Subject: Knee machines for the hospital and home-loan pool

Dear design office,

Our regional health authority is preparing a tender for 1,500 continuous passive motion machines a year. Each stands on a bed and slowly bends and straightens one knee after surgery, first on the ward and then at the patient's home. Our ceiling is 2,200 euros a machine.

It must move a leg of 20 kg from 10 degrees of overextension to 120 degrees of flexion, at up to 180 degrees a minute, and know the knee angle within 2 degrees. It must fit patients who measure 425 to 495 mm from knee to sole, with at least 130 mm of adjustment at the thigh. The foot support must set 25 degrees each way in tilt and in turn. Patients brace themselves, so allow for 300 N from the ball of the foot at any tilt, turn and leg length.

It may take up 1,100 by 370 mm of mattress, and one nurse must be able to carry it, so 14 kg at most. It runs on 230 V, is rated at 65 W, takes our standard detachable cords (IEC 60320 C13) and must satisfy IEC 60601-1.

Safety decides the award. The knee must never be forced past 15 degrees of overextension, at any leg length, even if the electronics fail. The machine must turn back when the leg resists. The patient must be able to stop it from a control in the hand, and a broken lead must stop it too. If the power fails, the leg must stay where it is, and staff must be able to free it without tools.

The machines are wiped with disinfectant every day and get drinks spilled on them. Whatever touches the leg must come off for washing or exchange.

Kind regards,
Equipment Procurement

The designer's answer:

**What the leg asks of the machine**

Three cases size the structure. The first is a 20 kg leg lifted out of 10 degrees of overextension, where the linkage is nearly flat. The second is the drive pressing a knee against its end stop. The third is 300 N on the ball of the foot. Speed matters at the other end, in deep flexion. The safety demands are mechanical first: a hard stop that works at every leg length, and a drive that holds without power.

**Folding a triangle from below**

A motor at the knee is the obvious layout. At -10 degrees it would need about 37 N m (550 N × 0.067 m, from the figures below), with a large reducer beside the joint on a frame that has to be lifted. I put the drive in the base instead. A carriage pushes the foot of a V strut and folds a triangle of hip pivot, thigh pivot and strut pivot.

If the strut pivot lay on the calf line, the longest thigh would take the triangle through flat: its fold angle at -10 degrees would be about -3 degrees. Dropping the pivot 22 degrees below that line leaves 19 degrees.

The patient's knee is not a corner of this triangle. Arched links, 125 mm between pivots, keep a second pair of thigh tubes parallel to the first, so white hinges bend beside the real knee. The yoke at the hip is cranked by 30 mm, which leaves about 30 mm between the thigh tubes and the hip cover when the knee is overextended.

**Screw, worm and motor**

The carriage travels about 590 mm over all thigh lengths. A toothed belt on a 20 mm pulley would need 1,000 N × 10 mm = 10 N m at the gearbox. A ball screw of 12 mm with 4 mm lead needs 0.71 N m: 2π × 0.71 × 0.9 / 0.004 = 1,000 N. Leg and frame ask an estimated 550 N at -10 degrees on the longest thigh, and the sliders 190 N, so 740 N stands against 1,000 N rated.

At 120 degrees on the longest thigh the carriage moves about 390 mm per radian, so 180 degrees a minute needs 20 mm/s, or 306 rpm. The motor runs free at 320 rpm. That leaves only about 230 N, at the place where the leg asks least.

A brushed 24 V motor with a self-locking 25:1 worm should hold the leg without a brake, which suits the price. Two angular-contact bearings fix the screw at the motor end, and a 608 floats at the hip end. The nut is bolted to a trunnion that rocks in the carriage, so it takes thrust only. With a 10 mm core and 660 mm free, the screw buckles at about 2,300 N; from 50 degrees of flexion on, the drive is limited to 420 N.

**One extrusion for guide, seal and floor**

The beam is 698 mm of 6063-T6, 100 by 56 mm. One die gives the slider channels, seal grooves and screw ports, which a folded channel would need as separate pieces. Acetal sliders take the twist of an off-centre leg. A 5 mm stainless blade rises between two silicone lips; I estimate 120 MPa in it at the 1,100 N peak. Three 8 mm holes in the floor drain spills and let the screw be greased.

**A stop that follows the thigh length**

The carriage position at a given knee angle changes with the thigh setting, so the end of the screw cannot protect the knee. The stop sits in the thigh pivots: a hardened 6 mm dowel in each calf lug runs in a blind track of the tongue and lands at -12 degrees.

With the drive at its 420 N extension limit and the leg adding its 37 N m, the moment is 420 N × 0.060 m + 37 N m = 62 N m, or 31 N m a side. The reamed thigh tube (18 by 15.2 mm, section modulus 281 mm³) sees 110 MPa. The reaction also puts 2,700 N on a bush of 8 by 5 mm, 67 MPa. That limit is electronic: if it fails, the supply pushes on up to its overload limit, which I buy at 150% of 2.7 A at most. Those 4.05 A give about 1,860 N, or 1,860 N × 0.060 m + 37 N m = 149 N m, with 264 MPa in the thigh tubes and 6,500 N, or 162 MPa, on each bush. That would crush polymer, so the pivots turn in steel bushes lined with PTFE, rated 250 MPa at rest.

The struts meet the calf tubes 127 mm above the strut pivot, so the thrust alone bends each calf tube with 118 N m, or 336 MPa (section modulus 351 mm³). The leg's weight and the carriage's upward push add an estimated 25 N m, which makes 407 MPa. Soft 304 yields from 205 MPa, so the thigh and calf tubes are duplex 2205, which yields from 450 MPa and keeps that at its welds. That leaves under a tenth in hand, on an estimate without the struts' sideways pull, so the calf tubes have to be worked out in full and may need a thicker wall.

The shoulder screws in the thigh pivots don't hold this load. 6,500 N over the 20 mm² of an M6 thread is 325 MPa in shear, and a stainless screw of 450 MPa yield gives way at 260. Stronger screws have to be worked out, with harder seats for them, for the dowels and for the ends of the tracks.

Struts, yoke, blade and calf lugs are soft 304 and don't safely hold it either. The struts carry the same 118 N m at their roots, which is 257 MPa (section modulus 459 mm³) before the upward push adds to it. The yoke reaches 70 mm out from its bearings, so 930 N a side bends it with up to 65 N m, or 302 MPa (216 mm³), less what the thigh tubes brace. The blade sees 203 MPa, with 1% in hand. The necks of the calf lugs, 18 by 6 mm, carry at least 74 N m, or 230 MPa (324 mm³). All four must become duplex 2205 too.

**Frame, hip and foot**

The leg frame is stainless, so it can be wiped and polished: sawn and bent tube, laser-cut plates and turned bosses, TIG welded in jigs. Thigh tubes, calf tubes and ankle rods are duplex 2205, welded with duplex filler; the rest is 304. At 1,500 a year this needs no dies. The telescopes are solid rods in moulded acetal liners. The thigh knobs carry drive thrust, so their dog points lock in holes every 10 mm; the calf knobs only press on their rods.

The hip bearings stand on a flat 4 mm plate of S355. With nothing under the hip end it sees about 240 MPa; 3 mm would see over 400.

The foot bracket is 4 mm 5052-H32. Under 300 N, taken 74 mm above the ankle, it sees 96 MPa in bending and 61 MPa in torsion, together 143 MPa, and about 160 with the foot turned 30 degrees, against a yield of 193. Seventy-two face teeth set the tilt in 5 degree steps.

**Covers and cloth**

Covers, knee shells and hand control are moulded, since the volume pays for moulds. The covers keep even walls and draft, and screws hold the base covers and the hand control from below. The motor cover is flame-retardant ABS, because it encloses mains. Slings close on hook tape, and two thumb screws release the boot.

**Wiring that fails to a halt**

A C14 inlet with switch and fuses feeds a medical 24 V, 2.7 A supply, and the steel pan is earthed at its own stud. A hollow-shaft potentiometer in the far hinge measures the knee through a coiled lead tied to the calf tube; an encoder on the motor checks it. The stop key is normally closed and sits in the relay's holding loop, so the key, a broken lead or a pulled plug cuts the motor supply. The current limit follows knee angle and direction in hardware. No two plugs on the main board are alike. Motor, screw, ball bearings, coupling, supply, shoulder screws and knobs are bought.

**Building and servicing it**

Carriage, screw and seals slide into the beam; then come end plates, thrust bearings and motor pan. Motor and boards follow, then hip pan, yoke and hip cover. The welded frames go on next, then knees, links, foot and slings. The angle is calibrated against the steel stop before the motor cover closes. Four screws from below open that cover again.

**Check against the brief**

- Leg of 20 kg: met on drive force, an estimated 740 N of 1,000 N.
- Range -10 to 120 degrees: met.
- 180 degrees a minute: to be tested on the longest thigh, where force is short.
- Angle within 2 degrees: 0.3% of 333 degrees is 1 degree; to be tested on the assembled knee.
- Knee to sole: met, 386 to 550 mm above the boot's 20 mm of layers. Thigh adjustment: met, 150 mm.
- Foot tilt and turn: met, 30 degrees each way.
- 300 N at the foot: to be tested. With toes pointed 30 degrees, the foot turned and the calf at its longest, the near ankle rod carries 40 N m and sees 235 MPa. That is above the minimum yield of soft 304, and drawn bar would soften at the weld, so the rods are duplex 2205 with 450 MPa. The boot is screwed to its plate at one height, which keeps the load 74 mm above the ankle. On a slot it could slide up until the load sat at 123 mm, where the foot bracket would pass its yield at about 200 MPa. The tilt knob must also hold about 1 kN, and the calf knobs must not slip.
- Mattress space: met, base 960 mm long (1,007 with the moved plug), 320 mm over the knobs.
- Mass: met. My tally of pieces is 12.2 kg and needs weighing.
- 230 V: met, the supply takes 100 to 240 V. Rating of 65 W: to be measured at the mains. The motor takes 53 W of the supply's 65 W (24 V × 2.7 A), before losses.
- C13 cord: met. IEC 60601-1: not met while the carriage can crush the mains cord, else to be tested.
- Overextension: 12 degrees by geometry, but not met with failed electronics until the thigh pivots have stronger screws and seats, and struts, yoke, blade and calf lugs are duplex. The calf tubes' strength and the tubes' flex at the stop, which has 3 degrees to spare, are to be worked out; the loaded stop to be tested.
- Turning back on resistance: to be tested.
- Hand stop and broken lead: met by the holding loop.
- Power failure: the worm is listed as self-locking, but its hold under the 550 N of leg and frame is to be tested; if it creeps, the motor needs a brake. Freeing without tools: met. The worm has no release, so staff open the straps and lift the leg out.
- Wiping and spills: to be tested. Washable contact parts: met.
- Price: not costed; the parts list has to be priced against the 2,200 euros. The brushed worm motor, flat laser-cut parts and single beam die serve it.

On longer thigh settings the mains cord must be led off to the near side, clear of the carriage. A crushed cord can shock someone, so the inlet must move to the housing's foot end. It is 33 mm deep behind its panel, and the supply leaves about 15 mm there, so boards, earthed panel and cover have to be laid out anew.

Two more weak spots stay open. The pivots run dry and unsealed, so disinfectant can reach the steel of their bushes, which need seals or stainless backs. The motor bridge runs hot when it works slowly against a stiff knee near extension, at an estimated 120 °C inside the chip; its cooling in the closed housing has to be worked out, with more copper on the board if it falls short.

**Crushed cord, sheared pivot screw, bent strut**

The new inlet, the stronger screws and seats of the thigh pivots, and the duplex struts, yoke, blade and calf lugs aren't yet in the model that follows, and all of them hold up its release.

design.py (build123d, millimetres) builds the pieces and their assembly, and ends with product, the parts list, where each made piece names the folder of its shop programs. Its other words: bodies: what moves as one, the first standing still; joins: how the copies of a body hold; joints: a tree, each at 0 in the pose drawn; stops: copies that meet at the end of a range; loops: pins that close a linkage; couples: gears, screws, belts and cables; cables: drawn only; order: each copy with the way it comes from, and how far; show: about six seconds of the product at work; slings: cloth or cord fast to two bodies; bends: pressed aside as the other moves; carries: the load of its use; yearly: how many are made in a year; spec: the ratings, loads, sizes and flows of such a product; drives: what moves each axis; tools: tool points with their payload; unit: two parts of one bought reducer or screw; tolerances: datums, sizes and fits that matter, by piece. Part 1 of 4:

FILE: design.py
"""Continuous passive motion machine for the knee.

A worm gearmotor turns a ball screw inside the beam. Its carriage pushes the foot of a V strut, and so folds the
triangle of hip pivot, thigh pivot and strut pivot. The yoke is cranked, so that the thigh stays clear of the base.
Arched links keep the upper thigh tubes parallel to the lower ones, so that the white hinges bend with the patient's
knee, and the far one measures its angle. Steel stops inside the thigh pivots end the knee's extension whatever the
length of the thigh.
"""

from bisect import bisect
from functools import cache
from itertools import accumulate
from math import acos, asin, atan2, copysign, cos, degrees, hypot, pi, radians, sin, sqrt, tan

from build123d import *


# ---------------------------------------------------------------- linkage
HIP_X, HIP_Z, CRANK = 76, 46, 30  # hip pivot, and how far the thigh tubes pass in front of it
THIGH_ANGLE, KNEE_ANGLE, FOOT_TILT = 71, 82, -5
KNEE_RANGE, STOP_ANGLE = (-10, 120), -12
THIGH_LENGTH, THIGH_TRAVEL, THIGH_STEP = 250, 150, 10  # hip pivot to thigh pivot along the tubes, at its shortest; a plug ends its travel
ANKLE_AT, CALF_TRAVEL = 396, (-50, 114)  # knee to ankle; knee to foot plate is 406 to 570, and at every setting the heel clears the beam
FOOT_RANGE = 30
SIDE = 118  # middle of the machine to the side tubes
OFFSET = 18  # knee and thigh pivot lie this far in front of their tubes
PIVOT_U, PIVOT_V = 110, -60  # thigh pivot, along and across the calf from the knee
LINK_AT, PEG_AT = 175, 211  # down the thigh tubes from their pivots
STRUT_X, STRUT_Z = 444, 80  # strut pivot
LINK_LENGTH = hypot(PIVOT_U, PIVOT_V)
SIDES = (1, -1)  # near, far

# ---------------------------------------------------------------- holes
CLEAR = {3: 3.4, 4: 4.5, 5: 5.5, 6: 6.6}
LEAD_IN = 0.4

# ---------------------------------------------------------------- beam; heights from its underside
BEAM_X, BEAM_LENGTH, BEAM_Z = 164, 698, 7
BEAM_HALF, BEAM_HIGH, BEAM_WALL = 50, 56, 3
BEAM_STEPS = [(BEAM_HALF, 0, 2), (BEAM_HALF, 13, 2), (37, 19, 2), (37, 39, 2), (30, 41.5, 2), (30, 52, 3), (24, BEAM_HIGH, 3)]
SCREW_HIGH = 27
SLOT_HALF, SLOT_LIP = 7, 5.5
GUIDE_IN, GUIDE_OUT, GUIDE_HIGH = 26, 34, 16.4  # channel for the sliders
PORTS, PORT_CORE, PORT_SLIT, PORT_THREAD = [(43.5, 6.5), (23.5, 49.5)], 4.2, 2, 17  # M5 screw ports
LAND_Y, LAND_WIDE, LAND_HIGH, LAND_SCREWS = 20, 10, 7, (15, 65)  # tapped for the pans
GROOVE_Y, GROOVE_NECK, GROOVE_HEAD, GROOVE_DEPTHS = 11, 2, 4.4, (1.5, 3.5)  # T groove of the seal
SEAL_WIDE, SEAL_HIGH, SEAL_LIP, SEAL_GAP, SEAL_PLAY = 15.5, 3, 1.2, 0, 0.1  # the lips meet over the screw, and part round the blade
DRAIN_D, DRAINS = 8, (100, 349, 598)  # in the floor; the screw is greased through them
SIDE_SCREW_AT, SIDE_SCREW_Z = 612, 6.5
PLATE_THICK, PLATE_HOLLOW, BEARING_D, BEARING_WIDE, SHOULDER_D = 16, 5.5, 22, 7, 17  # end plates for 708 A and 608 bearings
RETAINER_THICK, RETAINER_SCREW, RETAINER_R = 3, 17, 14
SHIM_BORE, SHIM_THICK = 16, 0.2  # DIN 988, picked at assembly so that the retainer clamps the outer rings of the 708 A pair
SEAT_DEEP = 2 * BEARING_WIDE + SHIM_THICK
CABLE_HOLE_Y, CABLE_HOLE_Z, CABLE_HOLE_D = 31, 9, 6
BEAM_END = BEAM_X + BEAM_LENGTH
SCREW_Z = BEAM_Z + SCREW_HIGH

# ---------------------------------------------------------------- screw and carriage
SCREW_D, SCREW_LEAD, JOURNAL_D, STUB_D, THREAD_LENGTH, STUB_LENGTH = 12, 4, 8, 6, 6, 9
SHOULDER_OUT, FLOAT = 2, 2  # the screw's shoulder past the beam's end; the hip bearing floats by as much again
NUT_D, NUT_LENGTH, NUT_FLANGE_D, NUT_FLATS, NUT_FLANGE, NUT_PCD = 22, 27, 42, 30, 8, 32  # SFU1204
CARRIAGE_LENGTH, CARRIAGE_AHEAD, CARRIAGE_BORE = 70, 4, NUT_D + 1.5
TRUNNION_THICK, TRUNNION_HALF, TRUNNION_PLAY, TRUNNION_ROOM, TRUNNION_PIN = 12, 15.8, 0.2, 1, (5, 10)  # the nut rocks in the carriage, and takes thrust only
TRUNNION_SEAT, TRUNNION_EYE = NUT_D + 0.1, TRUNNION_PIN[0] + 0.05
CARRIAGE_HALF, CARRIAGE_NECK, CARRIAGE_LOW, CARRIAGE_LIP, CARRIAGE_TOP = 22, 15, -16, 3, 22
BLADE_THICK, BLADE_FOOT, BLADE_SCREW_Z, BLADE_SCREWS, BLADE_PLAY, BLADE_AHEAD = 5, 12, 17, (-46, -8), 0.1, 15
BLADE_BACK, BLADE_NAPE, BLADE_THROAT = 28, (-36, 40), (26, 10)  # its back runs just under the seal; place and radius of its two hollows
SLIDER_LENGTH, SLIDER_WIDE, SLIDER_HIGH, SLIDER_SCREW, SLIDER_SINK, SLIDER_SINK_D = 84, 11.8, 16, 11, 5, 8
SLIDER_PLAY, MAGNET_D, MAGNET_HIGH, MAGNET_THREAD = 0.2, 10, 3, 8.5
SWITCH_Y, SWITCH_LENGTH = 28, 30
BUFFER_D, BUFFER_HIGH = 10, 6

# ---------------------------------------------------------------- gearmotor
COUPLING_X, COUPLING_D, HUB_LENGTH, SPIDER_LENGTH = 884.5, 20, 8, 9
BRACKET_X, BRACKET_THICK, BRACKET_FOOT, BRACKET_Y, BRACKET_TOP = 912, 2, 22, (-26, 26), 50
BRACKET_SCREW_X, BRACKET_SCREW_Y, BRACKET_CORNER, SHAFT_HOLE_D, CLINCH_D = 14, 17, 4, 14, 5.4
MOUNTS = [(y, z) for y in (-19, 19) for z in (-14, 14)]
MOUNT_HOLE_D, MOUNT_D, MOUNT_LIP = 7, 10, 2
GEARBOX_X = BRACKET_X + BRACKET_THICK + MOUNT_LIP
GEARBOX_DEEP, GEARBOX_Y, GEARBOX_HIGH, OUTPUT_LENGTH = 26, (-27, 27), 40, 15
MOTOR_D, MOTOR_LENGTH, MOTOR_BACK, MOTOR_UP = 36, 57, 11, 9
ENCODER_D, ENCODER_LENGTH = 24, 7  # on the motor's back end

# ---------------------------------------------------------------- motor housing; x from its front
HOUSING_X, RIM_Z, COVER_WALL, COVER_DRAFT, FACE_LEAN = 783, 4, 2.5, 4, 2
WING_FRONT, WING_BACK, WING_LENGTH, WING_CORNER = 141, 151, 159, 35
WING_ROOF = (60, 800, 4.5)  # height of the crown at the front, its radius, its rise in degrees
PANEL_FRONT, PANEL_BACK, PANEL_LENGTH, PANEL_CROWN, PANEL_CORNER = 89, 99, 166, 11, 6
PANEL_ROOF = (68.5, 620, 5.5)
WING_EDGE, PANEL_EDGE, FRONT_EDGE = 5, 3.5, 2
NOTCH_HALF, NOTCH_LENGTH, NOTCH_CORNER = 16, 94, 8
MOTOR_BOSSES = [(x, s * y) for x, y in ((55, 128), (129, 126)) for s in SIDES]
BOSS_D, INSERT_D, INSERT_LENGTH, BOSS_DRAFT = 10.5, 5.6, 8, 0.75  # the hole of an M4 heat-set insert
PAN_THICK, PAN_BEND, PAN_FRONT, PAN_GAP = 2, 2, 3.5, 0.8
MOTOR_FEET = [(x, s * y) for x, y in ((28, 120), (140, 85)) for s in SIDES]
INLET_Y, INLET_Z, INLET_WIDE, INLET_HIGH, INLET_DEEP, INLET_SCREWS = -98, 27, 46, 27, 36, 63
PLUG_OFF, INLET_PROUD, MAINS_PLUG_LENGTH, CONTROL_PLUG_LENGTH = 8, 3, 44, 32
SOCKET_Y, LEAD_Y, SOCKET_Z, SOCKET_HOLE_D, GROMMET_D, HOLDER_Y = 121, 98, 25, 12.2, 7, 87
STANDOFF_D, STANDOFF_LENGTH, BOARD_THICK = 4.2, 10, 1.6
BOARD_AT, BOARD_SIZE, BOARD_HOLES, BOARD_CORNER = (72, 87), (90, 64), (82, 56), 2
SUPPLY_AT, SUPPLY_SIZE, SUPPLY_HOLES = (106, -86), (76, 51, 24), (65, 39)
EARTH_AT = (56, -62)
BOARD_Z = BEAM_Z - PAN_THICK + STANDOFF_LENGTH
HEADERS = {"supply": (29, -26, "VH", 2), "motor": (28, 26, "VH", 3), "foot switch": (16, -27, "XH", 2), "hip switch": (4, -27, "XH", 3),
           "sensor": (-37, 17, "XH", 4), "hand control": (-8, 27, "XH", 6), "encoder": (-19, 18.5, "XH", 5)}  # x, y, series and poles on the main board; no two are alike

# ---------------------------------------------------------------- hip end
# x, half width, height, fullness. The cover is narrow beside the yoke's cranks, and its shoulders stay 25 or more under the thigh tubes.
HIP_ROWS = [(0, 62, 34, 3), (30, 68, 50, 3.4), (60, 71, 60, 4), (90, 76, 63, 3.6), (125, 104, 64, 2.6), (160, 131, 66, 2), (205, 141, 67, 2)]
HIP_NOSE, HIP_COVER_END = 12, 190
HIP_NOTCH = 14  # in the crown, where the slot begins
HIP_PAN_THICK, HIP_PAN_TONGUE = 4, 250
HIP_PAN_EDGE = [(5, 59, 14), (40, 65, 60), (89, 68, 40), (160, 127, 60), (185, 133, 4), (185, 44, 12), (HIP_PAN_TONGUE, 44, 8)]
HIP_BOSSES = [(x, s * y) for x, y in ((26, 22), (168, 108)) for s in SIDES]
HIP_FEET = [(x, s * y) for x, y in ((36, 48), (168, 86)) for s in SIDES]
BLOCK_Y, BLOCK_LENGTH, BLOCK_WIDE, BLOCK_SCREW, BLOCK_HIGH, BLOCK_BORE = 40, 46, 16, 17, HIP_Z - BEAM_Z, 13.2
BLOCK_EAR, BLOCK_CAP = 5, 11
BLOCK_EDGE = [(BLOCK_LENGTH / 2, BLOCK_HIGH, 2)]
CAP_EDGE = [(BLOCK_LENGTH / 2, BLOCK_EAR, 1), (9.5, BLOCK_EAR, 5.5), (5, BLOCK_CAP, 5)]
YOKE_HALF, YOKE_BEND, YOKE_NOTCH, YOKE_PIN_D, YOKE_PIN_LENGTH = 74, 24, 16, 4, 20
YOKE_PIN_WALL, YOKE_PIN_SLIT = 0.8, 0.4  # ISO 8752 spring pins, as they sit in their holes
YOKE_PIN_AT = BLOCK_Y - BLOCK_WIDE / 2 - YOKE_PIN_D / 2 - 0.2

# ---------------------------------------------------------------- tubes and their fittings
TUBE_D, ROD_D, ANKLE_ROD_D = 18, 13, 12  # solid rods slide in the tubes
TUBE_WALL, CALF_WALL = 1.5, 2  # the calf tubes take the struts' thrust in bending
TUBE_BORE, CALF_BORE = TUBE_D - 2 * TUBE_WALL, TUBE_D - 2 * CALF_WALL
SLIDE_PLAY = 0.2  # of the rods in their liners, and of the plugs in the telescopes, which are reamed by as much after welding
THIGH_MOUTH, THIGH_OVERHANG, KNOB_IN = 28, 16, 17  # each knob sits this far from its tube's mouth
TUBE_START, CALF_MOUTH, UPPER_END = 63, 310, 233
CAP_HIGH, CAP_SPIGOT, CAP_PLAY = 2.5, 4, 0.1
LINER_LENGTH, LINER_FLANGE, LINER_PLAY, LINER_SLIT = 38, 1, 0.04, 7
BARB_AT, BARB_D, BARB_HIGH, BARB_PLAY = 8, 5, 0.8, 0.2
PLUG_THREAD, PLUG_PITCH, PLUG_SHANK, PLUG_RELIEF, PLUG_NECK_D = 8, 1.25, 12, 2, 6.2
ROD_THREAD, ROD_DRILLED, PLUG_KEY, PLUG_KEY_DEEP = 14, 17, 6, 8
DOG_D, DOG_LENGTH, INDEX_D, INDEX_DEEP = 4, 2.5, 4.2, 3  # the thigh knobs' dog points lock in a row of holes
WELD_BOSS_D, WELD_BOSS_TOP, PEG_TOP = 12, 19, 25  # tops from the tube's axis
KNOB_D, KNOB_HIGH, KNOB_HUB_D, KNOB_HUB, KNOB_STUD = 30, 18, 14, 7, 15
PLATE_5 = 5  # links, tongues and fork
PIN_D, PIN_THREAD, PIVOT_PIN, STRUT_PIN = 8, 11, 8, 12  # ISO 7379 shoulder screws with M6 threads, and the lengths of their shoulders
BUSH_D, BUSH_FLANGE_D, BUSH_FLANGE, PIVOT_WASHER, STRUT_WASHER = 10, 15, 1, 1.5, 0.5  # lined steel bushes and polymer washers, which leave 0.5 of end play
EYE_R, TONGUE_R = 9, 17  # tongue and calf lug are like discs, which shut the stop in between them
TONGUE_TAIL, TONGUE_TOE, TONGUE_HOLLOW = 40, 5, 25  # its tail spreads the stop's moment along the thigh tube
LUG_HALF, LUG_HOLLOW, LUG_THICK, LUG_GAP, LUG_PAD = 9, 10, 12, 0.5, 9  # relieved below its pad, so that the thigh tube swings past
STOP_D, STOP_LENGTH, STOP_LEVER, STOP_BOSS_R = 6, 16, 11.5, 6
STOP_SEAT = STOP_D - 0.03  # reamed under size, so that every m6 dowel is tight
TRACK_WIDE, TRACK_DEEP, TRACK_SWEEP, TRACK_PLAY = 6.4, 4, 140, 0.5  # the stop pin's blind track in the tongue
LINK_WIDE, LINK_ARCH = 17, [(68, 25, 60), (108, 17, 30)]
STRUT_D, STRUT_WALL, STRUT_BEND, STRUT_AT, STRUT_DROP, STRUT_FOOT = 18, 3, 36, 269, 50, 22
STRUT_EAR, ANKLE_ROD_EAR = 5, 4  # coped ends stop this short of the axes that they meet
BARREL_D, BARREL_LENGTH, BARREL_EDGE = 20, 76, 2
FORK_LENGTH, FORK_ANGLE, FORK_R, FORK_PLAY = 20, 95, 8, 0.5
VENT_D, VENT_AT, VENT_TURN = 3, 26, 54  # from the barrel's middle, and round it; they vent the struts while they are welded
ANKLE_DISC_D, ANKLE_DISC, ANKLE_FACE, ANKLE_BOSS_D, ANKLE_BOSS = 48, 3.5, 107.5, 16, 11
ANKLE_HUB_D, ANKLE_HUB, ANKLE_BORE, CLAMP_R = 14, 32, 6.2, 17  # the knob clamps this far before the ankle's axis
ANKLE_RING_R, ANKLE_RING_DEEP = 4, 1.2
TEETH, TEETH_IN, TEETH_MESH, EAR_GAP, TILT_LIFT = 72, 20.8, 0.6, 1, 0.8  # face teeth lock the foot's tilt in steps of 5 degrees
EAR_FACE = ANKLE_FACE - EAR_GAP
NECK, NECK_HIGH = 6.3, 4  # DIN 603 square neck
THIGH_KNOB_S, CALF_KNOB_AT = THIGH_MOUTH + KNOB_IN, CALF_MOUTH - KNOB_IN
YOKE_LEG = THIGH_MOUTH + LINER_LENGTH + THIGH_TRAVEL  # the plug meets the liner at full length
THIGH_PLUG = THIGH_LENGTH + THIGH_OVERHANG - CAP_SPIGOT - YOKE_LEG
ANKLE_ROD_START = CALF_MOUTH - LINER_LENGTH - CALF_TRAVEL[1]
ANKLE_HUB_AT = ANKLE_AT - CLAMP_R - ANKLE_ROD_START  # along the ankle rod

# ---------------------------------------------------------------- knee; z from the plane of the tubes
KNEE_CIRCLES = [(0, 0, 12), (9, -19, 22.5), (83, -21, 8), (83, -12, 8), (46, 57, -60)]
KNEE_GAP, KNEE_FLOOR, KNEE_TOP, KNEE_WALL, KNEE_EDGE, KNEE_DRAFT, KNEE_END = 0.5, 3, 15, 2, 6, 2, 68
SOCKET_D, SOCKET_FROM, SOCKET_TO, SOCKET_PLAY, SOCKET_SCREW_AT, SOCKET_SEAT = 24, 61, 85, 0.1, 76, 11
KNEE_PIN_D, KNEE_BORE, KNEE_BOSS_D, KNEE_BOSS_TOP, KNEE_PIN_TOP, KNEE_CLIP_D = 6, 8, 12, 6, 12.4, 4
KNEE_PIN_HEAD, KNEE_KNURL, KNEE_JOURNAL, CLIP_THICK = (11, 1.5), KNEE_BORE + 0.1, KNEE_PIN_D - 0.04, 0.7
KNEE_SCREW, KNEE_SCREW_BOSS_D, KNEE_PILOT = (7, -32), 5, 1.7
SENSOR_SCREW, SENSOR_Z, SENSOR_D, SENSOR_THICK, SENSOR_SHAFT, SENSOR_FLAT = (6, -11), 8.5, 13, 3.5, 4, 1.5
SENSOR_ROTOR_D, SENSOR_EAR, SENSOR_MIDDLE = 8, 1.5, 65  # the knee angle at which its wiper is in the middle
SENSOR_GRIP = 0.02  # the knee pin's stub and flat stand this far into the plastic rotor, which so has no backlash
KNEE_RIBS, KNEE_RIB_FROM, KNEE_RIB_WIDE, KNEE_RIB_TOP = (-9, -19, -25), 14, 1.6, 8
KNEE_LEAD, KNEE_LEAD_WIDE, KNEE_LIP = (58, -13), 2.5, (1.2, 1.5)  # the lead leaves through a notch in the far cover, away from the seam between the halves
DISH_D, DISH_HOLE_D, DISH_DEEP = 11, 6, 1.2
CALF_PLUG = ANKLE_ROD_START + CALF_TRAVEL[0] - SOCKET_SCREW_AT - 1.5  # the plug meets the socket's screw

# ---------------------------------------------------------------- foot; x from the ankle toward the sole, y toward the toes
FOOT_BRACKET_THICK, FOOT_BRACKET_BEND, FOOT_BRACKET_HALF, EAR_R, EAR_LENGTH, FOOT_BRACKET_BACK = 4, 4, 34, 24, 46, 72
FRICTION_D, FRICTION_THICK = 64, 2
NECK_WASHER_D, NECK_WASHER_THICK = 22, 2  # DIN 440 V
T_NUT_D, T_NUT_FLANGE, T_NUT_BARREL, T_NUT_LENGTH = 15, 1, 5.5, 5
FOOT_PLATE_THICK, FOOT_PLATE_CIRCLES, BOOT_SCREWS = 6, [(0, 136, 50), (0, -61, 42)], (50, 95)  # one height only, which keeps the foot's load low on the bracket
FOOT_PLATE_X = FOOT_BRACKET_BACK - FOOT_BRACKET_THICK - FRICTION_THICK
TOE_Y, TOE_R, HEEL_Y, HEEL_R, HEEL_ROCKER = 74, 48, -77, 38, 4  # each layer under the heel is shorter than the one above
SOLE_THICK, CUSHION_THICK, SOCK_THICK, INSOLE_THICK, CLOTH = 6, 8, 1, 5, 3
UPPER_FRONT, UPPER_FALL, UPPER_LENGTH, LAST_R = (74, 36), 18, 116, 30  # its place along the foot and its height, and the instep's slope in degrees
FLAP_SPLIT, FLAP_GAP, DART_WIDE, DART_DEEP, COUNTER_FROM = 6, 0.6, 5, 14, -47
# Straps, hook tape and eyelets lie so far back from the upper's front edge, and so far round the last from the edge of its top.
BOOT_STRAPS, BOOT_STRAP_THICK, BOOT_STRAP_ROOT = {"toe": (20, 42, 30), "instep": (68, 94, 66)}, 2, 50
HOOK_PATCH, HOOK_TABS = (24, 92, 18, 40), 6
EYELETS, EYELET_D, EYELET_RIM_D = [(104, 4), (63, 56)], 3.5, 6
COUNTER_HIGH, TOE_GUARD_HIGH, TOE_GUARD_THICK = 46, 10, 4
SOCK_X = FOOT_PLATE_X - FOOT_PLATE_THICK - SOLE_THICK - CUSHION_THICK - SOCK_THICK

# ---------------------------------------------------------------- slings: from, to, tube radius, centre and radius of the hollow
# The heel sling's loops are as wide as the calf tubes: on short legs they ride over the tubes' mouths, and gather there.
SLINGS = {"thigh": (83, 159, TUBE_D / 2, 145, 150), "calf": (142, 258, TUBE_D / 2, 0, 52), "heel": (314, 370, TUBE_D / 2 + 0.5, -23, 37)}
SLING_TUCK, SLING_KNUCKLE, SLING_TAIL, HOOKS_THICK = 35, 7, 50, 1  # the ends close on hook tape underneath
BINDING_WIDE, BINDING_THICK, STRAP_WIDE, STRAP_THICK = 6, 1, 36, 2
STRAP_LAPS, STRAP_TAIL = {"calf": 170, "heel": 90}, 95  # degrees of lap over the shin; the ankle strap's tail lies toward the near flange
CALF_STRAP_AT, ANKLE_STRAP_AT, TIE_AT, TIE_TURN = 184, 322, 128, 22

# ---------------------------------------------------------------- hand control
HAND_AT, HAND_TURN = (775, -330), 172
HAND_LENGTH, HAND_WIDE, HAND_CORNER, HAND_SPLIT, HAND_HIGH, HAND_WALL, HAND_EDGE, HAND_DRAFT = 150, 70, 14, 14, 21, 2, 4, 2
HAND_BOARD_Z, HAND_BOARD_SIZE, HAND_SCREWS, HAND_BOSS_D, HAND_PILOT, HAND_SEAT = 10, (136, 60), (126, 46), 6.5, 2.3, 8
KEYPAD_X, KEYPAD_SIZE, KEYPAD_WEB, KEY_OUT, KEY_STEM = 29, (58, 56), 1.5, 1.5, 16.9
KEYS_X, KEY_PITCH, KEY_SIZE, STOP_KEY_X, STOP_KEY_SIZE, STOP_KEY_STEM = 18, (15, 12.5), (11, 9), 46, (16, 28), 14.2
DISPLAY_X, DISPLAY_SIZE, WINDOW_SIZE, LENS_THICK = -18, (31, 55, 5.8), (18, 48), 1
HAND_HEADER_X, HAND_BOARD_CORNER, HAND_POST_D = -52, 11, 2.4

# ---------------------------------------------------------------- cables and their JST connectors
CORD_D, CONTROL_D, LEAD_D, CORE_D, COIL_R = 6, 4, 2.5, 2, 7.5
SERIES, HEADER_WALL = {"XH": (2.5, 2.45, 5.8, 7, 9.8), "VH": (3.96, 1.95, 8.5, 10.9, 16.5)}, 0.8  # pitch, end, depth, height, and height with the plug
POWER_PIN_D = 1.7  # the holes of the VH headers' pins
WALL_PLUG_AT, WALL_PLUG_D, WALL_PLUG_LENGTH, TERMINAL_LENGTH, PLUG_GRIP = (690, 300), 37, 50, 14, 0.06


# ================================================================ frames: X along a member, Y in front of it, Z toward the near side
def side_frame(x, z, angle):
    return Location(Plane((x, 0, z), x_dir=(cos(radians(angle)), 0, sin(radians(angle))), z_dir=(0, -1, 0)))


def point(frame, x=0, y=0, z=0):
    return (frame * Pos(x, y, z)).position


def along(frame, x, y, s):
    """A tube on side s: its Z runs along the member, its X points outward."""
    return frame * Pos(x, y, s * SIDE) * Rot(0, 90, 0) * Rot(0, 0, 90 + 90 * s)


def across(frame, x, y, z, s):
    """A place z out from the middle on side s, whose Z points outward."""
    return frame * Pos(x, y, s * z) * Rot(90 - 90 * s, 0, 0)


FLIP = Rot(180, 0, 0)
TO_FOOT, TO_HIP = Rot(0, 90, 0), Rot(0, -90, 0)  # Z along the beam
YOKE = side_frame(HIP_X, HIP_Z, THIGH_ANGLE)
LOWER = YOKE * Pos(0, CRANK)
CALF = LOWER * Pos(THIGH_LENGTH, OFFSET) * Rot(0, 0, -KNEE_ANGLE) * Pos(-PIVOT_U, -PIVOT_V)
UPPER = CALF * Rot(0, 0, KNEE_ANGLE)
LINK = UPPER * Pos(-LINK_AT, -OFFSET) * Rot(0, 0, degrees(atan2(PIVOT_V, PIVOT_U)) - KNEE_ANGLE)
FOOT = CALF * Pos(ANKLE_AT, -OFFSET) * Rot(0, 0, FOOT_TILT)
FORK = side_frame(STRUT_X, STRUT_Z, THIGH_ANGLE - KNEE_ANGLE + FORK_ANGLE)
CARRIAGE = Pos(STRUT_X - BLADE_AHEAD, 0, SCREW_Z)
HOUSING = Pos(HOUSING_X, 0, 0)
FRONT = HOUSING * Location(Plane((PAN_FRONT, 0, 0), x_dir=(0, -1, 0), z_dir=(-1, 0, 0)))  # the front panel from outside
HAND = Pos(*HAND_AT, 0) * Rot(0, 0, HAND_TURN)
ENDS = [Location(Plane((x, 0, BEAM_Z), x_dir=(0, way, 0), z_dir=(way, 0, 0))) for x, way in ((BEAM_END, 1), (BEAM_X, -1))]  # motor, hip
HALVES = [(frame * Pos(0, 0, s * SIDE) * Rot(0, turn, 0), s) for s in SIDES for frame, turn in ((CALF, 0), (UPPER, 180))]  # knee halves
LOW = (Align.CENTER, Align.CENTER, Align.MIN)


def on_sole(x):
    """A layer of the foot support: Y toward the toes, Z toward the knee."""
    return FOOT * Pos(x, 0, 0) * Rot(0, -90, 0)


def carriage_at(knee, thigh=THIGH_LENGTH):
    """Where the strut pivot lies along the beam at this knee angle."""
    pivot = point(LOWER, THIGH_LENGTH, OFFSET)
    calf_side = hypot(STRUT_X - pivot.X, STRUT_Z - pivot.Z)
    lean = degrees(atan2(pivot.Z - STRUT_Z, STRUT_X - pivot.X)) + THIGH_ANGLE - KNEE_ANGLE
    fold = radians(knee + lean + degrees(atan2(CRANK + OFFSET, thigh)))
    thigh_side = hypot(thigh, CRANK + OFFSET)
    return HIP_X + sqrt(thigh_side**2 + calf_side**2 + 2 * thigh_side * calf_side * cos(fold) - (STRUT_Z - HIP_Z) ** 2)


# ================================================================ outlines
def chain(bends):
    """A face from (start, middle, end) of each arc, with straight lines between them."""
    edges, points = [], [p for bend in bends for p in bend]
    if sum(a.X * b.Y - a.Y * b.X for a, b in zip(points, points[1:] + points[:1])) < 0:
        bends = [bend[::-1] for bend in bends[::-1]]
    for (start, middle, end), following in zip(bends, bends[1:] + bends[:1]):
        if (end - start).length > 1e-6:
            edges.append(Edge.make_three_point_arc(start, middle, end))
        if (following[0] - end).length > 1e-6:
            edges.append(Edge.make_line(end, following[0]))
    return Face(Wire(edges))


def rounded(corners):
    """A polygon of (x, y) or (x, y, corner radius)."""
    points, bends = [Vector(c[0], c[1]) for c in corners], []
    for k, corner in enumerate(corners):
        radius = corner[2] if len(corner) > 2 else 0
        here = points[k]
        back, on = (points[k - 1] - here).normalized(), (points[(k + 1) % len(points)] - here).normalized()
        half = radians(back.get_angle(on)) / 2
        leg, rise = radius / tan(half), radius / sin(half) - radius
        bends.append((here + back * leg, here + (back + on).normalized() * rise if radius else here, here + on * leg))
    return chain(bends)


def belt(circles):
    """The outline drawn taut round circles (x, y, r), anticlockwise; a negative r is a hollow."""
    normals, bends = [], []
    for (x0, y0, r0), (x1, y1, r1) in zip(circles, circles[1:] + circles[:1]):
        normals.append(atan2(y1 - y0, x1 - x0) - acos((r0 - r1) / hypot(x1 - x0, y1 - y0)))
    for k, (x, y, r) in enumerate(circles):
        sweep = (normals[k] - normals[k - 1]) % (2 * pi) - (2 * pi if r < 0 else 0)
        bends.append([Vector(x + r * cos(a), y + r * sin(a)) for a in (normals[k - 1] + sweep * f for f in (0, 0.5, 1))])
    return chain(bends)


def both_sides(half):
    """The corners of an outline that is symmetric about x = 0."""
    return half + [(-c[0], *c[1:]) for c in reversed(half)]


def both_halves(half):
    """The corners of an outline that is symmetric about y = 0."""
    return half + [(c[0], -c[1], *c[2:]) for c in reversed(half)]


def grid(size):
    return [(i * size[0] / 2, j * size[1] / 2) for i in SIDES for j in SIDES]


def strip(start, heading, moves, low, high):
    """The section of a bent strip, from low to high on the left of a path. A move is a length, or (degrees to the left, radius)."""
    here, rims = Vector(*start), ([], [])
    left = lambda angle: Vector(-sin(radians(angle)), cos(radians(angle)))
    for move in [(0, 0), *moves, (0, 0)]:
        if isinstance(move, tuple):
            turn, radius = move[0], copysign(move[1], move[0])
            centre = here + left(heading) * radius
            for rim, offset in zip(rims, (low, high)):
                rim.append([centre - left(heading + turn * f) * (radius - offset) for f in (0, 0.5, 1)])
            heading += turn
            here = centre - left(heading) * radius
        else:
            here += left(heading - 90) * move
    return chain(rims[0] + [bend[::-1] for bend in rims[1][::-1]])


def walked(start, heading, moves):
    """Where a path ends, and its heading there."""
    x, y = start
    for move in moves:
        if isinstance(move, tuple):
            chord = 2 * move[1] * sin(radians(abs(move[0])) / 2)
            x, y, heading = x + chord * cos(radians(heading + move[0] / 2)), y + chord * sin(radians(heading + move[0] / 2)), heading + move[0]
        else:
            x, y = x + move * cos(radians(heading)), y + move * sin(radians(heading))
    return (x, y), heading


def turned(profile):
    """The half section of a round piece about Z, from corners (r, z)."""
    return Plane.XZ * rounded(profile)


def peg(d, z0, z1, draft, at=(0, 0)):
    """A moulded boss or core pin: d at z0, growing toward z1 by its draft."""
    plane = Plane((*at, z0), z_dir=(0, 0, z1 - z0))
    return Solid.make_cone(d / 2, d / 2 + abs(z1 - z0) * tan(radians(draft)), abs(z1 - z0), plane)


# ================================================================ beam and drive
def beam_outline(hollow=2):
    return rounded(both_sides([(y, z, hollow if k in (2, 4) else r) for k, (y, z, r) in enumerate(BEAM_STEPS)]))


def beam_gap(gap):
    """The beam's steps with a gap round them, as corners from its foot up."""
    return [(y + gap, BEAM_Z + z + gap) for y, z, _ in BEAM_STEPS[1:]]


def seal_foot(play):
    neck, head = GROOVE_NECK / 2 - play, GROOVE_HEAD / 2 - play
    upper, lower = BEAM_HIGH - GROOVE_DEPTHS[0] - play, BEAM_HIGH - GROOVE_DEPTHS[1] + play
    return [(GROOVE_Y + y, z) for y, z in both_sides([(neck, BEAM_HIGH), (neck, upper), (head, upper), (head, lower)])]


def beam_section():
    guide_low, guide_top = SCREW_HIGH - GUIDE_HIGH / 2, SCREW_HIGH + GUIDE_HIGH / 2
    shelf, lip, upper_wall = guide_low - BEAM_WALL, BEAM_HIGH - SLOT_LIP, BEAM_STEPS[-2][0] - BEAM_WALL
    (low_y, low_z), (top_y, top_z) = PORTS
    land_in, land_out = LAND_Y - LAND_WIDE / 2, LAND_Y + LAND_WIDE / 2
    room = [(land_in, BEAM_WALL, 1), (land_in, LAND_HIGH, 1), (land_out, LAND_HIGH, 1), (land_out, BEAM_WALL, 1),
            (low_y - 4.5, BEAM_WALL, 1), (low_y - 4.5, shelf - 2, 1), (GUIDE_OUT, shelf, 2), (GUIDE_IN, shelf, 1), (GUIDE_IN, guide_low, 1),
            (GUIDE_OUT, guide_low, 0.4), (GUIDE_OUT, guide_top, 0.4), (upper_wall, guide_top, 1), (upper_wall, top_z - 4.5, 1),
            (top_y - 4.5, top_z - 4.5, 2), (top_y - 4.5, lip, 1), (SLOT_HALF, lip, 1), (SLOT_HALF, BEAM_HIGH + 1)]
    with BuildSketch() as section:
        add(beam_outline())
        add(rounded(both_sides(room)), mode=Mode.SUBTRACT)
        for s in SIDES:
            add(rounded([(s * y, z) for y, z in seal_foot(0)]), mode=Mode.SUBTRACT)
            with Locations([(s * y, z) for y, z in PORTS]):
                Circle(PORT_CORE / 2, mode=Mode.SUBTRACT)
            with Locations((s * (low_y - 3), low_z)):
                Rectangle(6, PORT_SLIT, mode=Mode.SUBTRACT)
            with Locations((s * top_y, top_z - 3)):
                Rectangle(PORT_SLIT, 6, mode=Mode.SUBTRACT)
    return section.face()


PORT_PLACES = [(s * y, z) for y, z in PORTS for s in SIDES]
SIDE_PLACES = [Plane((SIDE_SCREW_AT, s * BEAM_HALF, SIDE_SCREW_Z), z_dir=(0, s, 0)) for s in SIDES]
LAND_PLACES = [(x, s * LAND_Y) for x in (*LAND_SCREWS, *(BEAM_LENGTH - x for x in LAND_SCREWS)) for s in SIDES]


def make_beam():
    with BuildPart() as beam:
        extrude(Plane.YZ * beam_section(), BEAM_LENGTH)
        for x, way in ((0, 1), (BEAM_LENGTH, -1)):
            with Locations([Plane((x, y, z), z_dir=(way, 0, 0)) for y, z in PORT_PLACES]):
                Cylinder(5 / 2, PORT_THREAD, align=LOW, mode=Mode.SUBTRACT)
        with Locations(LAND_PLACES):
            Cylinder(4 / 2, LAND_HIGH, align=LOW, mode=Mode.SUBTRACT)
        with Locations([(x, 0) for x in DRAINS]):
            Cylinder(DRAIN_D / 2, BEAM_WALL, align=LOW, mode=Mode.SUBTRACT)
        with Locations(SIDE_PLACES):
            Hole(3 / 2, BEAM_HALF - PORTS[0][0])
    return beam.part


def seal_section():
    top = BEAM_HIGH + SEAL_HIGH
    return rounded([(SEAL_GAP / 2, top - SEAL_LIP), (SEAL_GAP / 2, top), (SEAL_WIDE - 3, top, 3), (SEAL_WIDE, BEAM_HIGH + 1), (SEAL_WIDE, BEAM_HIGH),
                    *seal_foot(SEAL_PLAY), (SLOT_HALF, BEAM_HIGH), (SLOT_HALF - 2, top - SEAL_LIP, 2)])


def make_slot_seal():
    with BuildPart() as seal:
        extrude(Plane.YZ * seal_section(), BEAM_LENGTH / 2, both=True)
    return seal.part


RETAINER_PLACES = [(0, SCREW_HIGH + s * RETAINER_SCREW) for s in SIDES]
CABLE_HOLES = [(s * CABLE_HOLE_Y, CABLE_HOLE_Z) for s in SIDES]


def make_end_plate():
    with BuildPart() as plate:
        extrude(beam_outline(PLATE_HOLLOW), PLATE_THICK)
        with Locations((0, 0, PLATE_THICK)):
            with Locations((0, SCREW_HIGH)):
                CounterBoreHole(SHOULDER_D / 2, BEARING_D / 2, SEAT_DEEP)  # H7 seat
                CounterSinkHole(BEARING_D / 2, BEARING_D / 2 + LEAD_IN, 1, 90)
            with Locations(PORT_PLACES):
                Hole(CLEAR[5] / 2)
            with Locations(CABLE_HOLES):
                Hole(CABLE_HOLE_D / 2)
            with Locations(*RETAINER_PLACES, (-SWITCH_Y, SCREW_HIGH)):
                Hole(4 / 2)
            with Locations((SWITCH_Y, SCREW_HIGH)):
                Hole(8 / 2)  # M8 x 1
    return plate.part


def make_bearing_retainer():
    with BuildPart() as retainer:
        extrude(belt([(RETAINER_R - 9, 0, 9), (0, RETAINER_SCREW, 6), (9 - RETAINER_R, 0, 9), (0, -RETAINER_SCREW, 6)]), RETAINER_THICK)
        Hole(SHOULDER_D / 2 + 1)
        with Locations([(0, s * RETAINER_SCREW) for s in SIDES]):
            Hole(CLEAR[4] / 2)
    return retainer.part


NUT_PLACES = grid((NUT_PCD * sin(pi / 4),) * 2)
CARRIAGE_BACK = CARRIAGE_AHEAD - CARRIAGE_LENGTH
SLIDER_X = CARRIAGE_AHEAD - SLIDER_LENGTH / 2
TRUNNION_X = CARRIAGE_BACK - TRUNNION_ROOM + TRUNNION_THICK / 2


def carriage_section():
    """Each slider lies between two lips, which take the tipping moment of the blade."""
    groove, out = (SLIDER_HIGH + SLIDER_PLAY) / 2, CARRIAGE_HALF + CARRIAGE_LIP
    lip = groove + CARRIAGE_LIP
    with BuildSketch() as section:
        add(rounded(both_sides([(CARRIAGE_NECK, CARRIAGE_LOW, 2), (out, -lip, 1), (out, -groove, 0.5), (CARRIAGE_HALF, -groove), (CARRIAGE_HALF, groove), (out, groove, 0.5),
                                (out, lip, 1), (CARRIAGE_NECK, lip + 2, 1), (CARRIAGE_NECK, CARRIAGE_TOP, 1)])))
        Circle(CARRIAGE_BORE / 2, mode=Mode.SUBTRACT)
    return section.face()


def make_carriage():
    with BuildPart() as carriage:
        extrude(Plane.YZ.offset(CARRIAGE_BACK) * carriage_section(), CARRIAGE_LENGTH)
        Box(2 * CARRIAGE_LENGTH, BLADE_THICK + BLADE_PLAY, CARRIAGE_TOP, align=LOW, mode=Mode.SUBTRACT)
        with Locations((CARRIAGE_BACK, 0, 0)):
            Box(2 * TRUNNION_THICK, 2 * (TRUNNION_HALF + TRUNNION_PLAY), 3 * CARRIAGE_TOP, mode=Mode.SUBTRACT)
        with Locations(Plane((TRUNNION_X, 0, 0), z_dir=(0, 1, 0))):
            Hole(TRUNNION_PIN[0] / 2)  # H7
        with Locations([Plane((SLIDER_X + s * SLIDER_SCREW, 0, 0), z_dir=(0, 1, 0)) for s in SIDES]):
            Hole(4 / 2)
        for way, d in ((-1, CLEAR[4]), (1, 4)):
            with Locations([Plane((x, 0, BLADE_SCREW_Z), z_dir=(0, way, 0)) for x in BLADE_SCREWS]):
                Cylinder(d / 2, CARRIAGE_HALF, align=LOW, mode=Mode.SUBTRACT)
    return carriage.part


def trunnion_outline():
    return rounded([(x, y, 2) for x, y in both_sides([(NUT_FLATS / 2, -TRUNNION_HALF), (NUT_FLATS / 2, TRUNNION_HALF)])])


def make_trunnion():
    """The ball nut is bolted to it, and it rocks on two pins between the carriage's cheeks."""
    with BuildPart() as trunnion:
        extrude(trunnion_outline(), TRUNNION_THICK / 2, both=True)
        Hole(TRUNNION_SEAT / 2)
        with Locations(NUT_PLACES):
            Hole(4 / 2)
        with Locations(Plane.XZ):
            Hole(TRUNNION_EYE / 2)
    return trunnion.part


BLADE_EYE = STRUT_Z - SCREW_Z


def make_blade():
    """All the thrust goes through it: 120 MPa at most under 1100 N."""
    heel, toe = BLADE_SCREWS[0] - 5, CARRIAGE_AHEAD - 1
    (nape_x, nape), (throat_z, throat) = BLADE_NAPE, BLADE_THROAT
    with BuildPart() as blade:
        extrude(belt([(heel, BLADE_FOOT + 2, 2), (toe, BLADE_FOOT + 2, 2), (toe + 2 + throat, throat_z, -throat), (BLADE_AHEAD, BLADE_EYE, EYE_R),
                      (nape_x, BLADE_BACK + nape, -nape), (heel, BLADE_BACK - 2, 2)]), BLADE_THICK)
        with Locations((BLADE_AHEAD, BLADE_EYE)):
            Hole(BUSH_D / 2)  # H7
        with Locations([(x, BLADE_SCREW_Z) for x in BLADE_SCREWS]):
            Hole(CLEAR[4] / 2)
    return blade.part


MAGNET_AT = (SLIDER_LENGTH / 2 - MAGNET_HIGH, 0, SLIDER_WIDE / 2)


def make_slider():
    with BuildPart() as slider:
        with Locations((-MAGNET_HIGH / 2, 0)):
            Box(SLIDER_LENGTH - MAGNET_HIGH, SLIDER_HIGH, SLIDER_WIDE, align=LOW)
        chamfer(slider.edges().filter_by(Axis.Z), 1)
        chamfer(slider.edges().group_by(Axis.Z)[-1], LEAD_IN)
        with Locations([(s * SLIDER_SCREW, 0, SLIDER_WIDE) for s in SIDES]):
            CounterBoreHole(CLEAR[4] / 2, SLIDER_SINK_D / 2, SLIDER_SINK)
        with Locations(Plane(MAGNET_AT, z_dir=(1, 0, 0))):
            Hole(3 / 2, MAGNET_THREAD)
    return slider.part


BRACKET_PATH = ((-BRACKET_FOOT, 0), 0, [BRACKET_FOOT - PAN_BEND, (90, PAN_BEND + BRACKET_THICK), BRACKET_TOP - PAN_BEND - BRACKET_THICK])


def make_motor_bracket():
    with BuildPart() as bracket:
        extrude(Plane.XZ.offset(-BRACKET_Y[1]) * strip(*BRACKET_PATH, 0, BRACKET_THICK), BRACKET_Y[1] - BRACKET_Y[0])
        fillet(bracket.edges().filter_by(Axis.X).group_by(Axis.Z)[-1] + bracket.edges().filter_by(Axis.Z).group_by(Axis.X)[0], BRACKET_CORNER)
        with Locations(Plane.YZ.shift_origin((0, 0, SCREW_HIGH))):
            Hole(SHAFT_HOLE_D / 2)
            with Locations(MOUNTS):
                Hole(MOUNT_HOLE_D / 2)
        with Locations([(-BRACKET_SCREW_X, s * BRACKET_SCREW_Y) for s in SIDES]):
            Hole(CLEAR[4] / 2)
    return bracket.part


# ================================================================ motor housing
def roof_height(roof, x, y):
    high, radius, rise = roof
    return high + x * tan(radians(rise)) - (radius - sqrt(radius**2 - y**2)) / cos(radians(rise))


def wing_plan(inset):
    return rounded(both_halves([(-20, WING_FRONT - 1 - inset), (WING_LENGTH - inset, WING_BACK - inset, WING_CORNER - inset)]))


def panel_plan(inset):
    back = (PANEL_BACK**2 + PANEL_CROWN**2) / (2 * PANEL_CROWN)
    with BuildSketch() as plan:
        add(rounded(both_halves([(-20, PANEL_FRONT - 1 - inset), (PANEL_LENGTH + 20, PANEL_BACK + 1 - inset)])))
        with Locations((PANEL_LENGTH + PANEL_CROWN - back, 0)):
            Circle(back - inset, mode=Mode.INTERSECT)
        fillet(plan.vertices().filter_by_position(Axis.X, PANEL_LENGTH / 2, 2 * PANEL_LENGTH), PANEL_CORNER + 5 - inset)
    return plan.face()


def roofed(plan, roof, edge, inset):
    """A drafted block under a crowned roof that rises toward the back."""
    high, radius, rise = roof
    axis = Plane((0, 0, high), x_dir=(0, 1, 0), z_dir=(cos(radians(rise)), 0, sin(radians(rise))))
    with BuildPart() as block:
        extrude(Plane.XY.offset(RIM_Z) * plan, high + 25, taper=COVER_DRAFT)
        with Locations(axis.location * Pos(0, -radius, 0) * Rot(0, 0, -90)):
            Cylinder(radius - inset, 4 * PANEL_LENGTH, mode=Mode.INTERSECT)
        top = max(block.faces().filter_by(GeomType.CYLINDER), key=lambda face: face.area)
        fillet([e for e in top.edges() if e.center().X > 0], edge - inset)
    return block.part


def leaning(x, way):
    """The plane of a moulded end wall that looks along way."""
    return Plane((x, 0, RIM_Z), z_dir=(way * cos(radians(FACE_LEAN)), 0, sin(radians(FACE_LEAN))))


def notch(grow, z):
    return Plane.XY.offset(z) * rounded(both_halves([(-30, NOTCH_HALF + grow), (NOTCH_LENGTH + grow, NOTCH_HALF + grow, NOTCH_CORNER + grow)]))


SKIRT_Z = BEAM_Z + BEAM_HIGH + 0.5


@cache
def motor_cover_skin():
    with BuildPart() as skin:
        add(roofed(wing_plan(0), WING_ROOF, WING_EDGE, 0))
        add(roofed(panel_plan(0), PANEL_ROOF, PANEL_EDGE, 0))
        split(bisect_by=leaning(0, -1), keep=Keep.BOTTOM)
        fillet(skin.faces().sort_by(Axis.X)[0].edges().filter_by(lambda edge: edge.center().Z > RIM_Z + 1), FRONT_EDGE)
        extrude(notch(0, SKIRT_Z), 30, taper=-FACE_LEAN, mode=Mode.SUBTRACT)
    return skin.part


def insert_bosses(places, top):
    """Bosses from the pan up into a cover."""
    return [peg(BOSS_D, BEAM_Z, top, BOSS_DRAFT, at) for at in places]


def insert_pins(places, tops):
    """The seats of the inserts, cored on up to the wall."""
    seats = [Solid.make_cylinder(INSERT_D / 2, INSERT_LENGTH + 1, Plane((*at, BEAM_Z - 1))) for at in places]
    return seats + [peg(INSERT_D - 0.4, BEAM_Z + INSERT_LENGTH - 1, top, -BOSS_DRAFT, at) for at, top in zip(places, tops)]


def front_wall():
    """It closes the motor cover over the beam, between the pan's two panels."""
    (side, shoulder, _), (top, _, _) = BEAM_STEPS[-2:]
    with BuildPart() as wall:
        extrude(Plane.YZ * rounded(both_sides([(top + 0.5, SKIRT_Z), (side, BEAM_Z + shoulder + 0.8), (side + 0.8, SKIRT_Z + 30)])), 30, both=True)
        split(bisect_by=leaning(COVER_WALL, -1))
    return wall.part


@cache
def motor_cover_room():
    with BuildPart() as room:
        add(roofed(wing_plan(COVER_WALL), WING_ROOF, WING_EDGE, COVER_WALL))
        add(roofed(panel_plan(COVER_WALL), PANEL_ROOF, PANEL_EDGE, COVER_WALL))
        extrude(notch(COVER_WALL - 0.3, SKIRT_Z), 30, taper=-FACE_LEAN, mode=Mode.SUBTRACT)
        add(front_wall(), mode=Mode.SUBTRACT)
        add(insert_bosses(MOTOR_BOSSES, WING_ROOF[0] + 15), mode=Mode.SUBTRACT)
        add(insert_pins(MOTOR_BOSSES, [roof_height(WING_ROOF, *at) - COVER_WALL for at in MOTOR_BOSSES]))
    return room.part


def make_motor_cover():
    with BuildPart() as cover:
        add(motor_cover_skin())
        add(motor_cover_room(), mode=Mode.SUBTRACT)
    return cover.part


PAN_Z = BEAM_Z - PAN_THICK
PAN_FLAT = PAN_FRONT + PAN_THICK + PAN_BEND  # where the floor leaves the bends
FLANGE_IN, FLANGE_OUT = BEAM_HALF + PAN_GAP, WING_FRONT - COVER_WALL - PAN_GAP
STANDOFFS = [(at[0] + x, at[1] + y) for at, holes in ((BOARD_AT, BOARD_HOLES), (SUPPLY_AT, SUPPLY_HOLES)) for x, y in grid(holes)]
MOTOR_PAN_SCREWS = [(BEAM_X + x - HOUSING_X, y) for x, y in LAND_PLACES[4:]] + MOTOR_BOSSES
BRACKET_PLACES = [(BRACKET_X - BRACKET_SCREW_X - HOUSING_X, s * BRACKET_SCREW_Y) for s in SIDES]
INLET_PLACES = [(-INLET_Y + s * INLET_SCREWS / 2, INLET_Z) for s in SIDES]

def pan_floor():
    inset = COVER_WALL + PAN_GAP
    return rounded(both_halves([(PAN_FLAT + 2, FLANGE_IN, 1), (PAN_FLAT, FLANGE_IN, 0), (PAN_FLAT, FLANGE_OUT, 0),
                                (WING_LENGTH - inset, WING_BACK - inset, WING_CORNER - inset), (WING_LENGTH - inset, PANEL_BACK - 2 * inset, 1),
                                (PANEL_LENGTH - inset, PANEL_BACK - 2 * inset, 3), (PANEL_LENGTH + PANEL_CROWN - inset - 1, PANEL_BACK / 3, 100)]))


def pan_flange(s):
    """The front panel on side s, seen from outside; it fills the gap between beam and cover."""
    slope, under = tan(radians(COVER_DRAFT)), COVER_WALL + PAN_GAP
    step = PANEL_FRONT - under - slope * PANEL_ROOF[0]
    edge = FLANGE_OUT - slope * 40
    steps = beam_gap(PAN_GAP)[:4]
    corners = [(FLANGE_IN, BEAM_Z + PAN_BEND), *[(y, z, 1) for y, z in steps]]
    corners += [(y, roof_height(roof, PAN_FRONT, y) - under, r) for roof, y, r in ((PANEL_ROOF, steps[-1][0], 1), (PANEL_ROOF, step, 2), (WING_ROOF, step, 1), (WING_ROOF, edge, 3))]
    with BuildSketch() as flange:
        add(rounded([(s * c[0], *c[1:]) for c in [*corners, (FLANGE_OUT, BEAM_Z + PAN_BEND)]]))
        if s > 0:
            with Locations((-INLET_Y, INLET_Z)):
                RectangleRounded(INLET_WIDE + 0.6, INLET_HIGH + 0.6, 2, mode=Mode.SUBTRACT)
            with Locations(INLET_PLACES):
                Circle(CLEAR[3] / 2, mode=Mode.SUBTRACT)
        else:
            for y, d in ((SOCKET_Y, SOCKET_HOLE_D), (LEAD_Y, GROMMET_D), (HOLDER_Y, CLEAR[3])):
                with Locations((-y, SOCKET_Z)):
                    Circle(d / 2, mode=Mode.SUBTRACT)
    return flange.face()


def make_motor_pan():
    bend = strip((PAN_FRONT, BEAM_Z + PAN_BEND), -90, [(90, PAN_BEND + PAN_THICK)], 0, PAN_THICK)
    with BuildPart() as pan:
        extrude(Plane.XY.offset(PAN_Z) * pan_floor(), PAN_THICK)
        for s in SIDES:
            extrude(Plane.XZ.offset(s * FLANGE_IN) * bend, FLANGE_OUT - FLANGE_IN, dir=(0, -s, 0))
            extrude(HOUSING.inverse() * FRONT * pan_flange(s), -PAN_THICK)
        for places, d in ((MOTOR_PAN_SCREWS, CLEAR[4]), (STANDOFFS, STANDOFF_D), (BRACKET_PLACES, CLINCH_D), ([EARTH_AT], 4)):
            with Locations(places):
                Hole(d / 2)
    return pan.part


def circuit_board(size, holes, corner):
    with BuildPart() as board:
        with BuildSketch():
            RectangleRounded(*size, corner)
            with Locations(grid(holes)):
                Circle(3.2 / 2, mode=Mode.SUBTRACT)
        extrude(amount=BOARD_THICK)
    return board.part


def make_main_board():
    with BuildPart() as board:
        add(circuit_board(BOARD_SIZE, BOARD_HOLES, BOARD_CORNER))
        for x, y, series, poles in HEADERS.values():
            if series == "VH":
                with Locations((x, y)), GridLocations(SERIES[series][0], 0, poles, 1):
                    Hole(POWER_PIN_D / 2)
    return board.part


# ================================================================ hip end
def arch(x, half, high, fullness, slope):
    """A section across the hip cover, standing on its rim; its sides lean in by slope."""
    lean, turns = min(slope * high, 0.6 * half), [k * pi / 400 for k in range(401)]
    rises = [abs(sin(t)) ** (2 / fullness) if 0 < k < 400 else 0 for k, t in enumerate(turns)]
    fine = [Vector(x, (half - lean * r) * copysign(abs(cos(t)) ** (2 / fullness), cos(t)), RIM_Z + high * r) for t, r in zip(turns, rises)]
    run = [0, *accumulate((b - a).length for a, b in zip(fine, fine[1:]))]
    spots = [(bisect(run, run[-1] * k / 16) - 1, run[-1] * k / 16) for k in range(1, 16)]
    points = [fine[0], *(fine[i] + (fine[i + 1] - fine[i]) * ((s - run[i]) / (run[i + 1] - run[i])) for i, s in spots), fine[-1]]
    ways = [Vector(0, -lean, way * high).normalized() * (run[-1] / 16) for way in SIDES]
    return Wire([Edge.make_spline(points, ways, parameters=list(range(17)), scale=False), Edge.make_line(fine[-1], fine[0])])


def hip_row(x):
    """Half width, height and fullness at x, on smooth curves through HIP_ROWS."""
    k = min(max(bisect([row[0] for row in HIP_ROWS], x) - 1, 0), len(HIP_ROWS) - 2)
    step = HIP_ROWS[k + 1][0] - HIP_ROWS[k][0]
    t = (x - HIP_ROWS[k][0]) / step

    def rate(j, i):
        a, b = HIP_ROWS[max(j - 1, 0)], HIP_ROWS[min(j + 1, len(HIP_ROWS) - 1)]
        return step * (b[i] - a[i]) / (b[0] - a[0])

    return [(1 + 2 * t) * (1 - t) ** 2 * HIP_ROWS[k][i] + t * (1 - t) ** 2 * rate(k, i) + t * t * (3 - 2 * t) * HIP_ROWS[k + 1][i] + t * t * (t - 1) * rate(k + 1, i) for i in (1, 2, 3)]


@cache
def hip_vault(inset):
    """The lofted body of the hip cover, with a round nose and a leaning end wall."""
    sections = []
    for x in range(-10, HIP_ROWS[-1][0], 15):
        (half, high, fullness), ahead = hip_row(x), hip_row(x + 1)
        sections.append(arch(x, half - inset * hypot(1, ahead[0] - half), high - inset * hypot(1, ahead[1] - high), fullness, tan(radians(COVER_DRAFT))))
    with BuildPart() as vault:
        add(Solid.make_loft(sections))
        split(bisect_by=leaning(HIP_COVER_END - inset, 1), keep=Keep.BOTTOM)
        split(bisect_by=Plane((inset, 0, RIM_Z), z_dir=(-cos(radians(15)), 0, sin(radians(15)))), keep=Keep.BOTTOM)
        fillet(vault.faces().sort_by(Axis.X)[0].edges().filter_by(lambda edge: edge.center().Z > RIM_Z + 1), HIP_NOSE - inset)
    return vault.part


@cache
def hip_cover_skin():
    return hip_vault(0)


@cache
def hip_cover_room():
    steps = [(BEAM_HALF + 0.5, RIM_Z), *beam_gap(0.5), (SEAL_WIDE + 1, SKIRT_Z), (SEAL_WIDE, SKIRT_Z + SEAL_HIGH)]
    doorway = rounded(both_sides([(y + (SKIRT_Z - z) * tan(radians(BOSS_DRAFT)), z) for y, z in steps]))
    flare = (HIP_Z - RIM_Z) * tan(radians(FACE_LEAN))
    slot = belt([(HIP_X, HIP_Z, YOKE_NOTCH / 2), (HIP_X - YOKE_NOTCH / 2 - flare, RIM_Z, 0), (HIP_X + YOKE_NOTCH / 2 + flare, RIM_Z, 0)])
    crown = rounded(both_halves([(HIP_COVER_END - HIP_NOTCH, NOTCH_HALF, NOTCH_CORNER), (HIP_COVER_END + 10, NOTCH_HALF)]))
    with BuildPart() as room:
        add(hip_vault(COVER_WALL))
        extrude(Plane.XY.offset(SKIRT_Z - 1) * crown, 10, taper=FACE_LEAN)
        extrude(Plane.YZ.offset(HIP_COVER_END) * doorway, 10, both=True)
        extrude(Plane.XZ * slot, SIDE, both=True)
        add(insert_bosses(HIP_BOSSES, BEAM_HIGH + 15), mode=Mode.SUBTRACT)
        add(insert_pins(HIP_BOSSES, [hip_ceiling(*at) for at in HIP_BOSSES]))
    return room.part


def hip_ceiling(x, y):
    return max(hit.Z for hit, _ in hip_vault(COVER_WALL).find_intersection_points(Axis((x, y, 0), (0, 0, 1)))) - 1.5


def make_hip_cover():
    with BuildPart() as cover:
        add(hip_cover_skin())
        add(hip_cover_room(), mode=Mode.SUBTRACT)
    return cover.part


HIP_PAN_SCREWS = [(BEAM_X + x, y) for x, y in LAND_PLACES[:4]] + HIP_BOSSES
BLOCK_PLACES = [(HIP_X + k * BLOCK_SCREW, -s * BLOCK_Y) for s in SIDES for k in SIDES]


def make_hip_pan():
    with BuildPart() as pan:
        extrude(rounded(both_halves(HIP_PAN_EDGE)), HIP_PAN_THICK)
        for places, d in ((HIP_PAN_SCREWS, CLEAR[4]), (BLOCK_PLACES, 4)):
            with Locations(places):
                Hole(d / 2)
    return pan.part


def bearing_outline(edge):
    with BuildSketch() as outline:
        add(rounded(both_sides([(BLOCK_LENGTH / 2, 0), *edge])))
        Circle(BLOCK_BORE / 2, mode=Mode.SUBTRACT)
    return outline.face()


def bearing_half(edge):
    """One half of a split bearing; its joint face lies on z = 0."""
    with BuildPart() as half:
        extrude(Plane.XZ * bearing_outline(edge), BLOCK_WIDE / 2, both=True)
        with Locations([(s * BLOCK_SCREW, 0) for s in SIDES]):
            Hole(CLEAR[4] / 2)
    return half.part


def make_hip_bearing():
    return bearing_half(BLOCK_EDGE)


def make_hip_bearing_cap():
    return bearing_half(CAP_EDGE)


# ================================================================ leg frame
def bent_stock(corners, radius, d, wall=0):
    """Tube, or rod if it has no wall."""
    with BuildPart() as stock:
        with BuildLine() as path:
            FilletPolyline(*corners, radius=radius)
        with BuildSketch(Plane(corners[0], z_dir=Vector(corners[1]) - Vector(corners[0]))):
            Circle(d / 2)
            if wall:
                Circle(d / 2 - wall, mode=Mode.SUBTRACT)
        sweep(path=path.wire())
    return stock.part
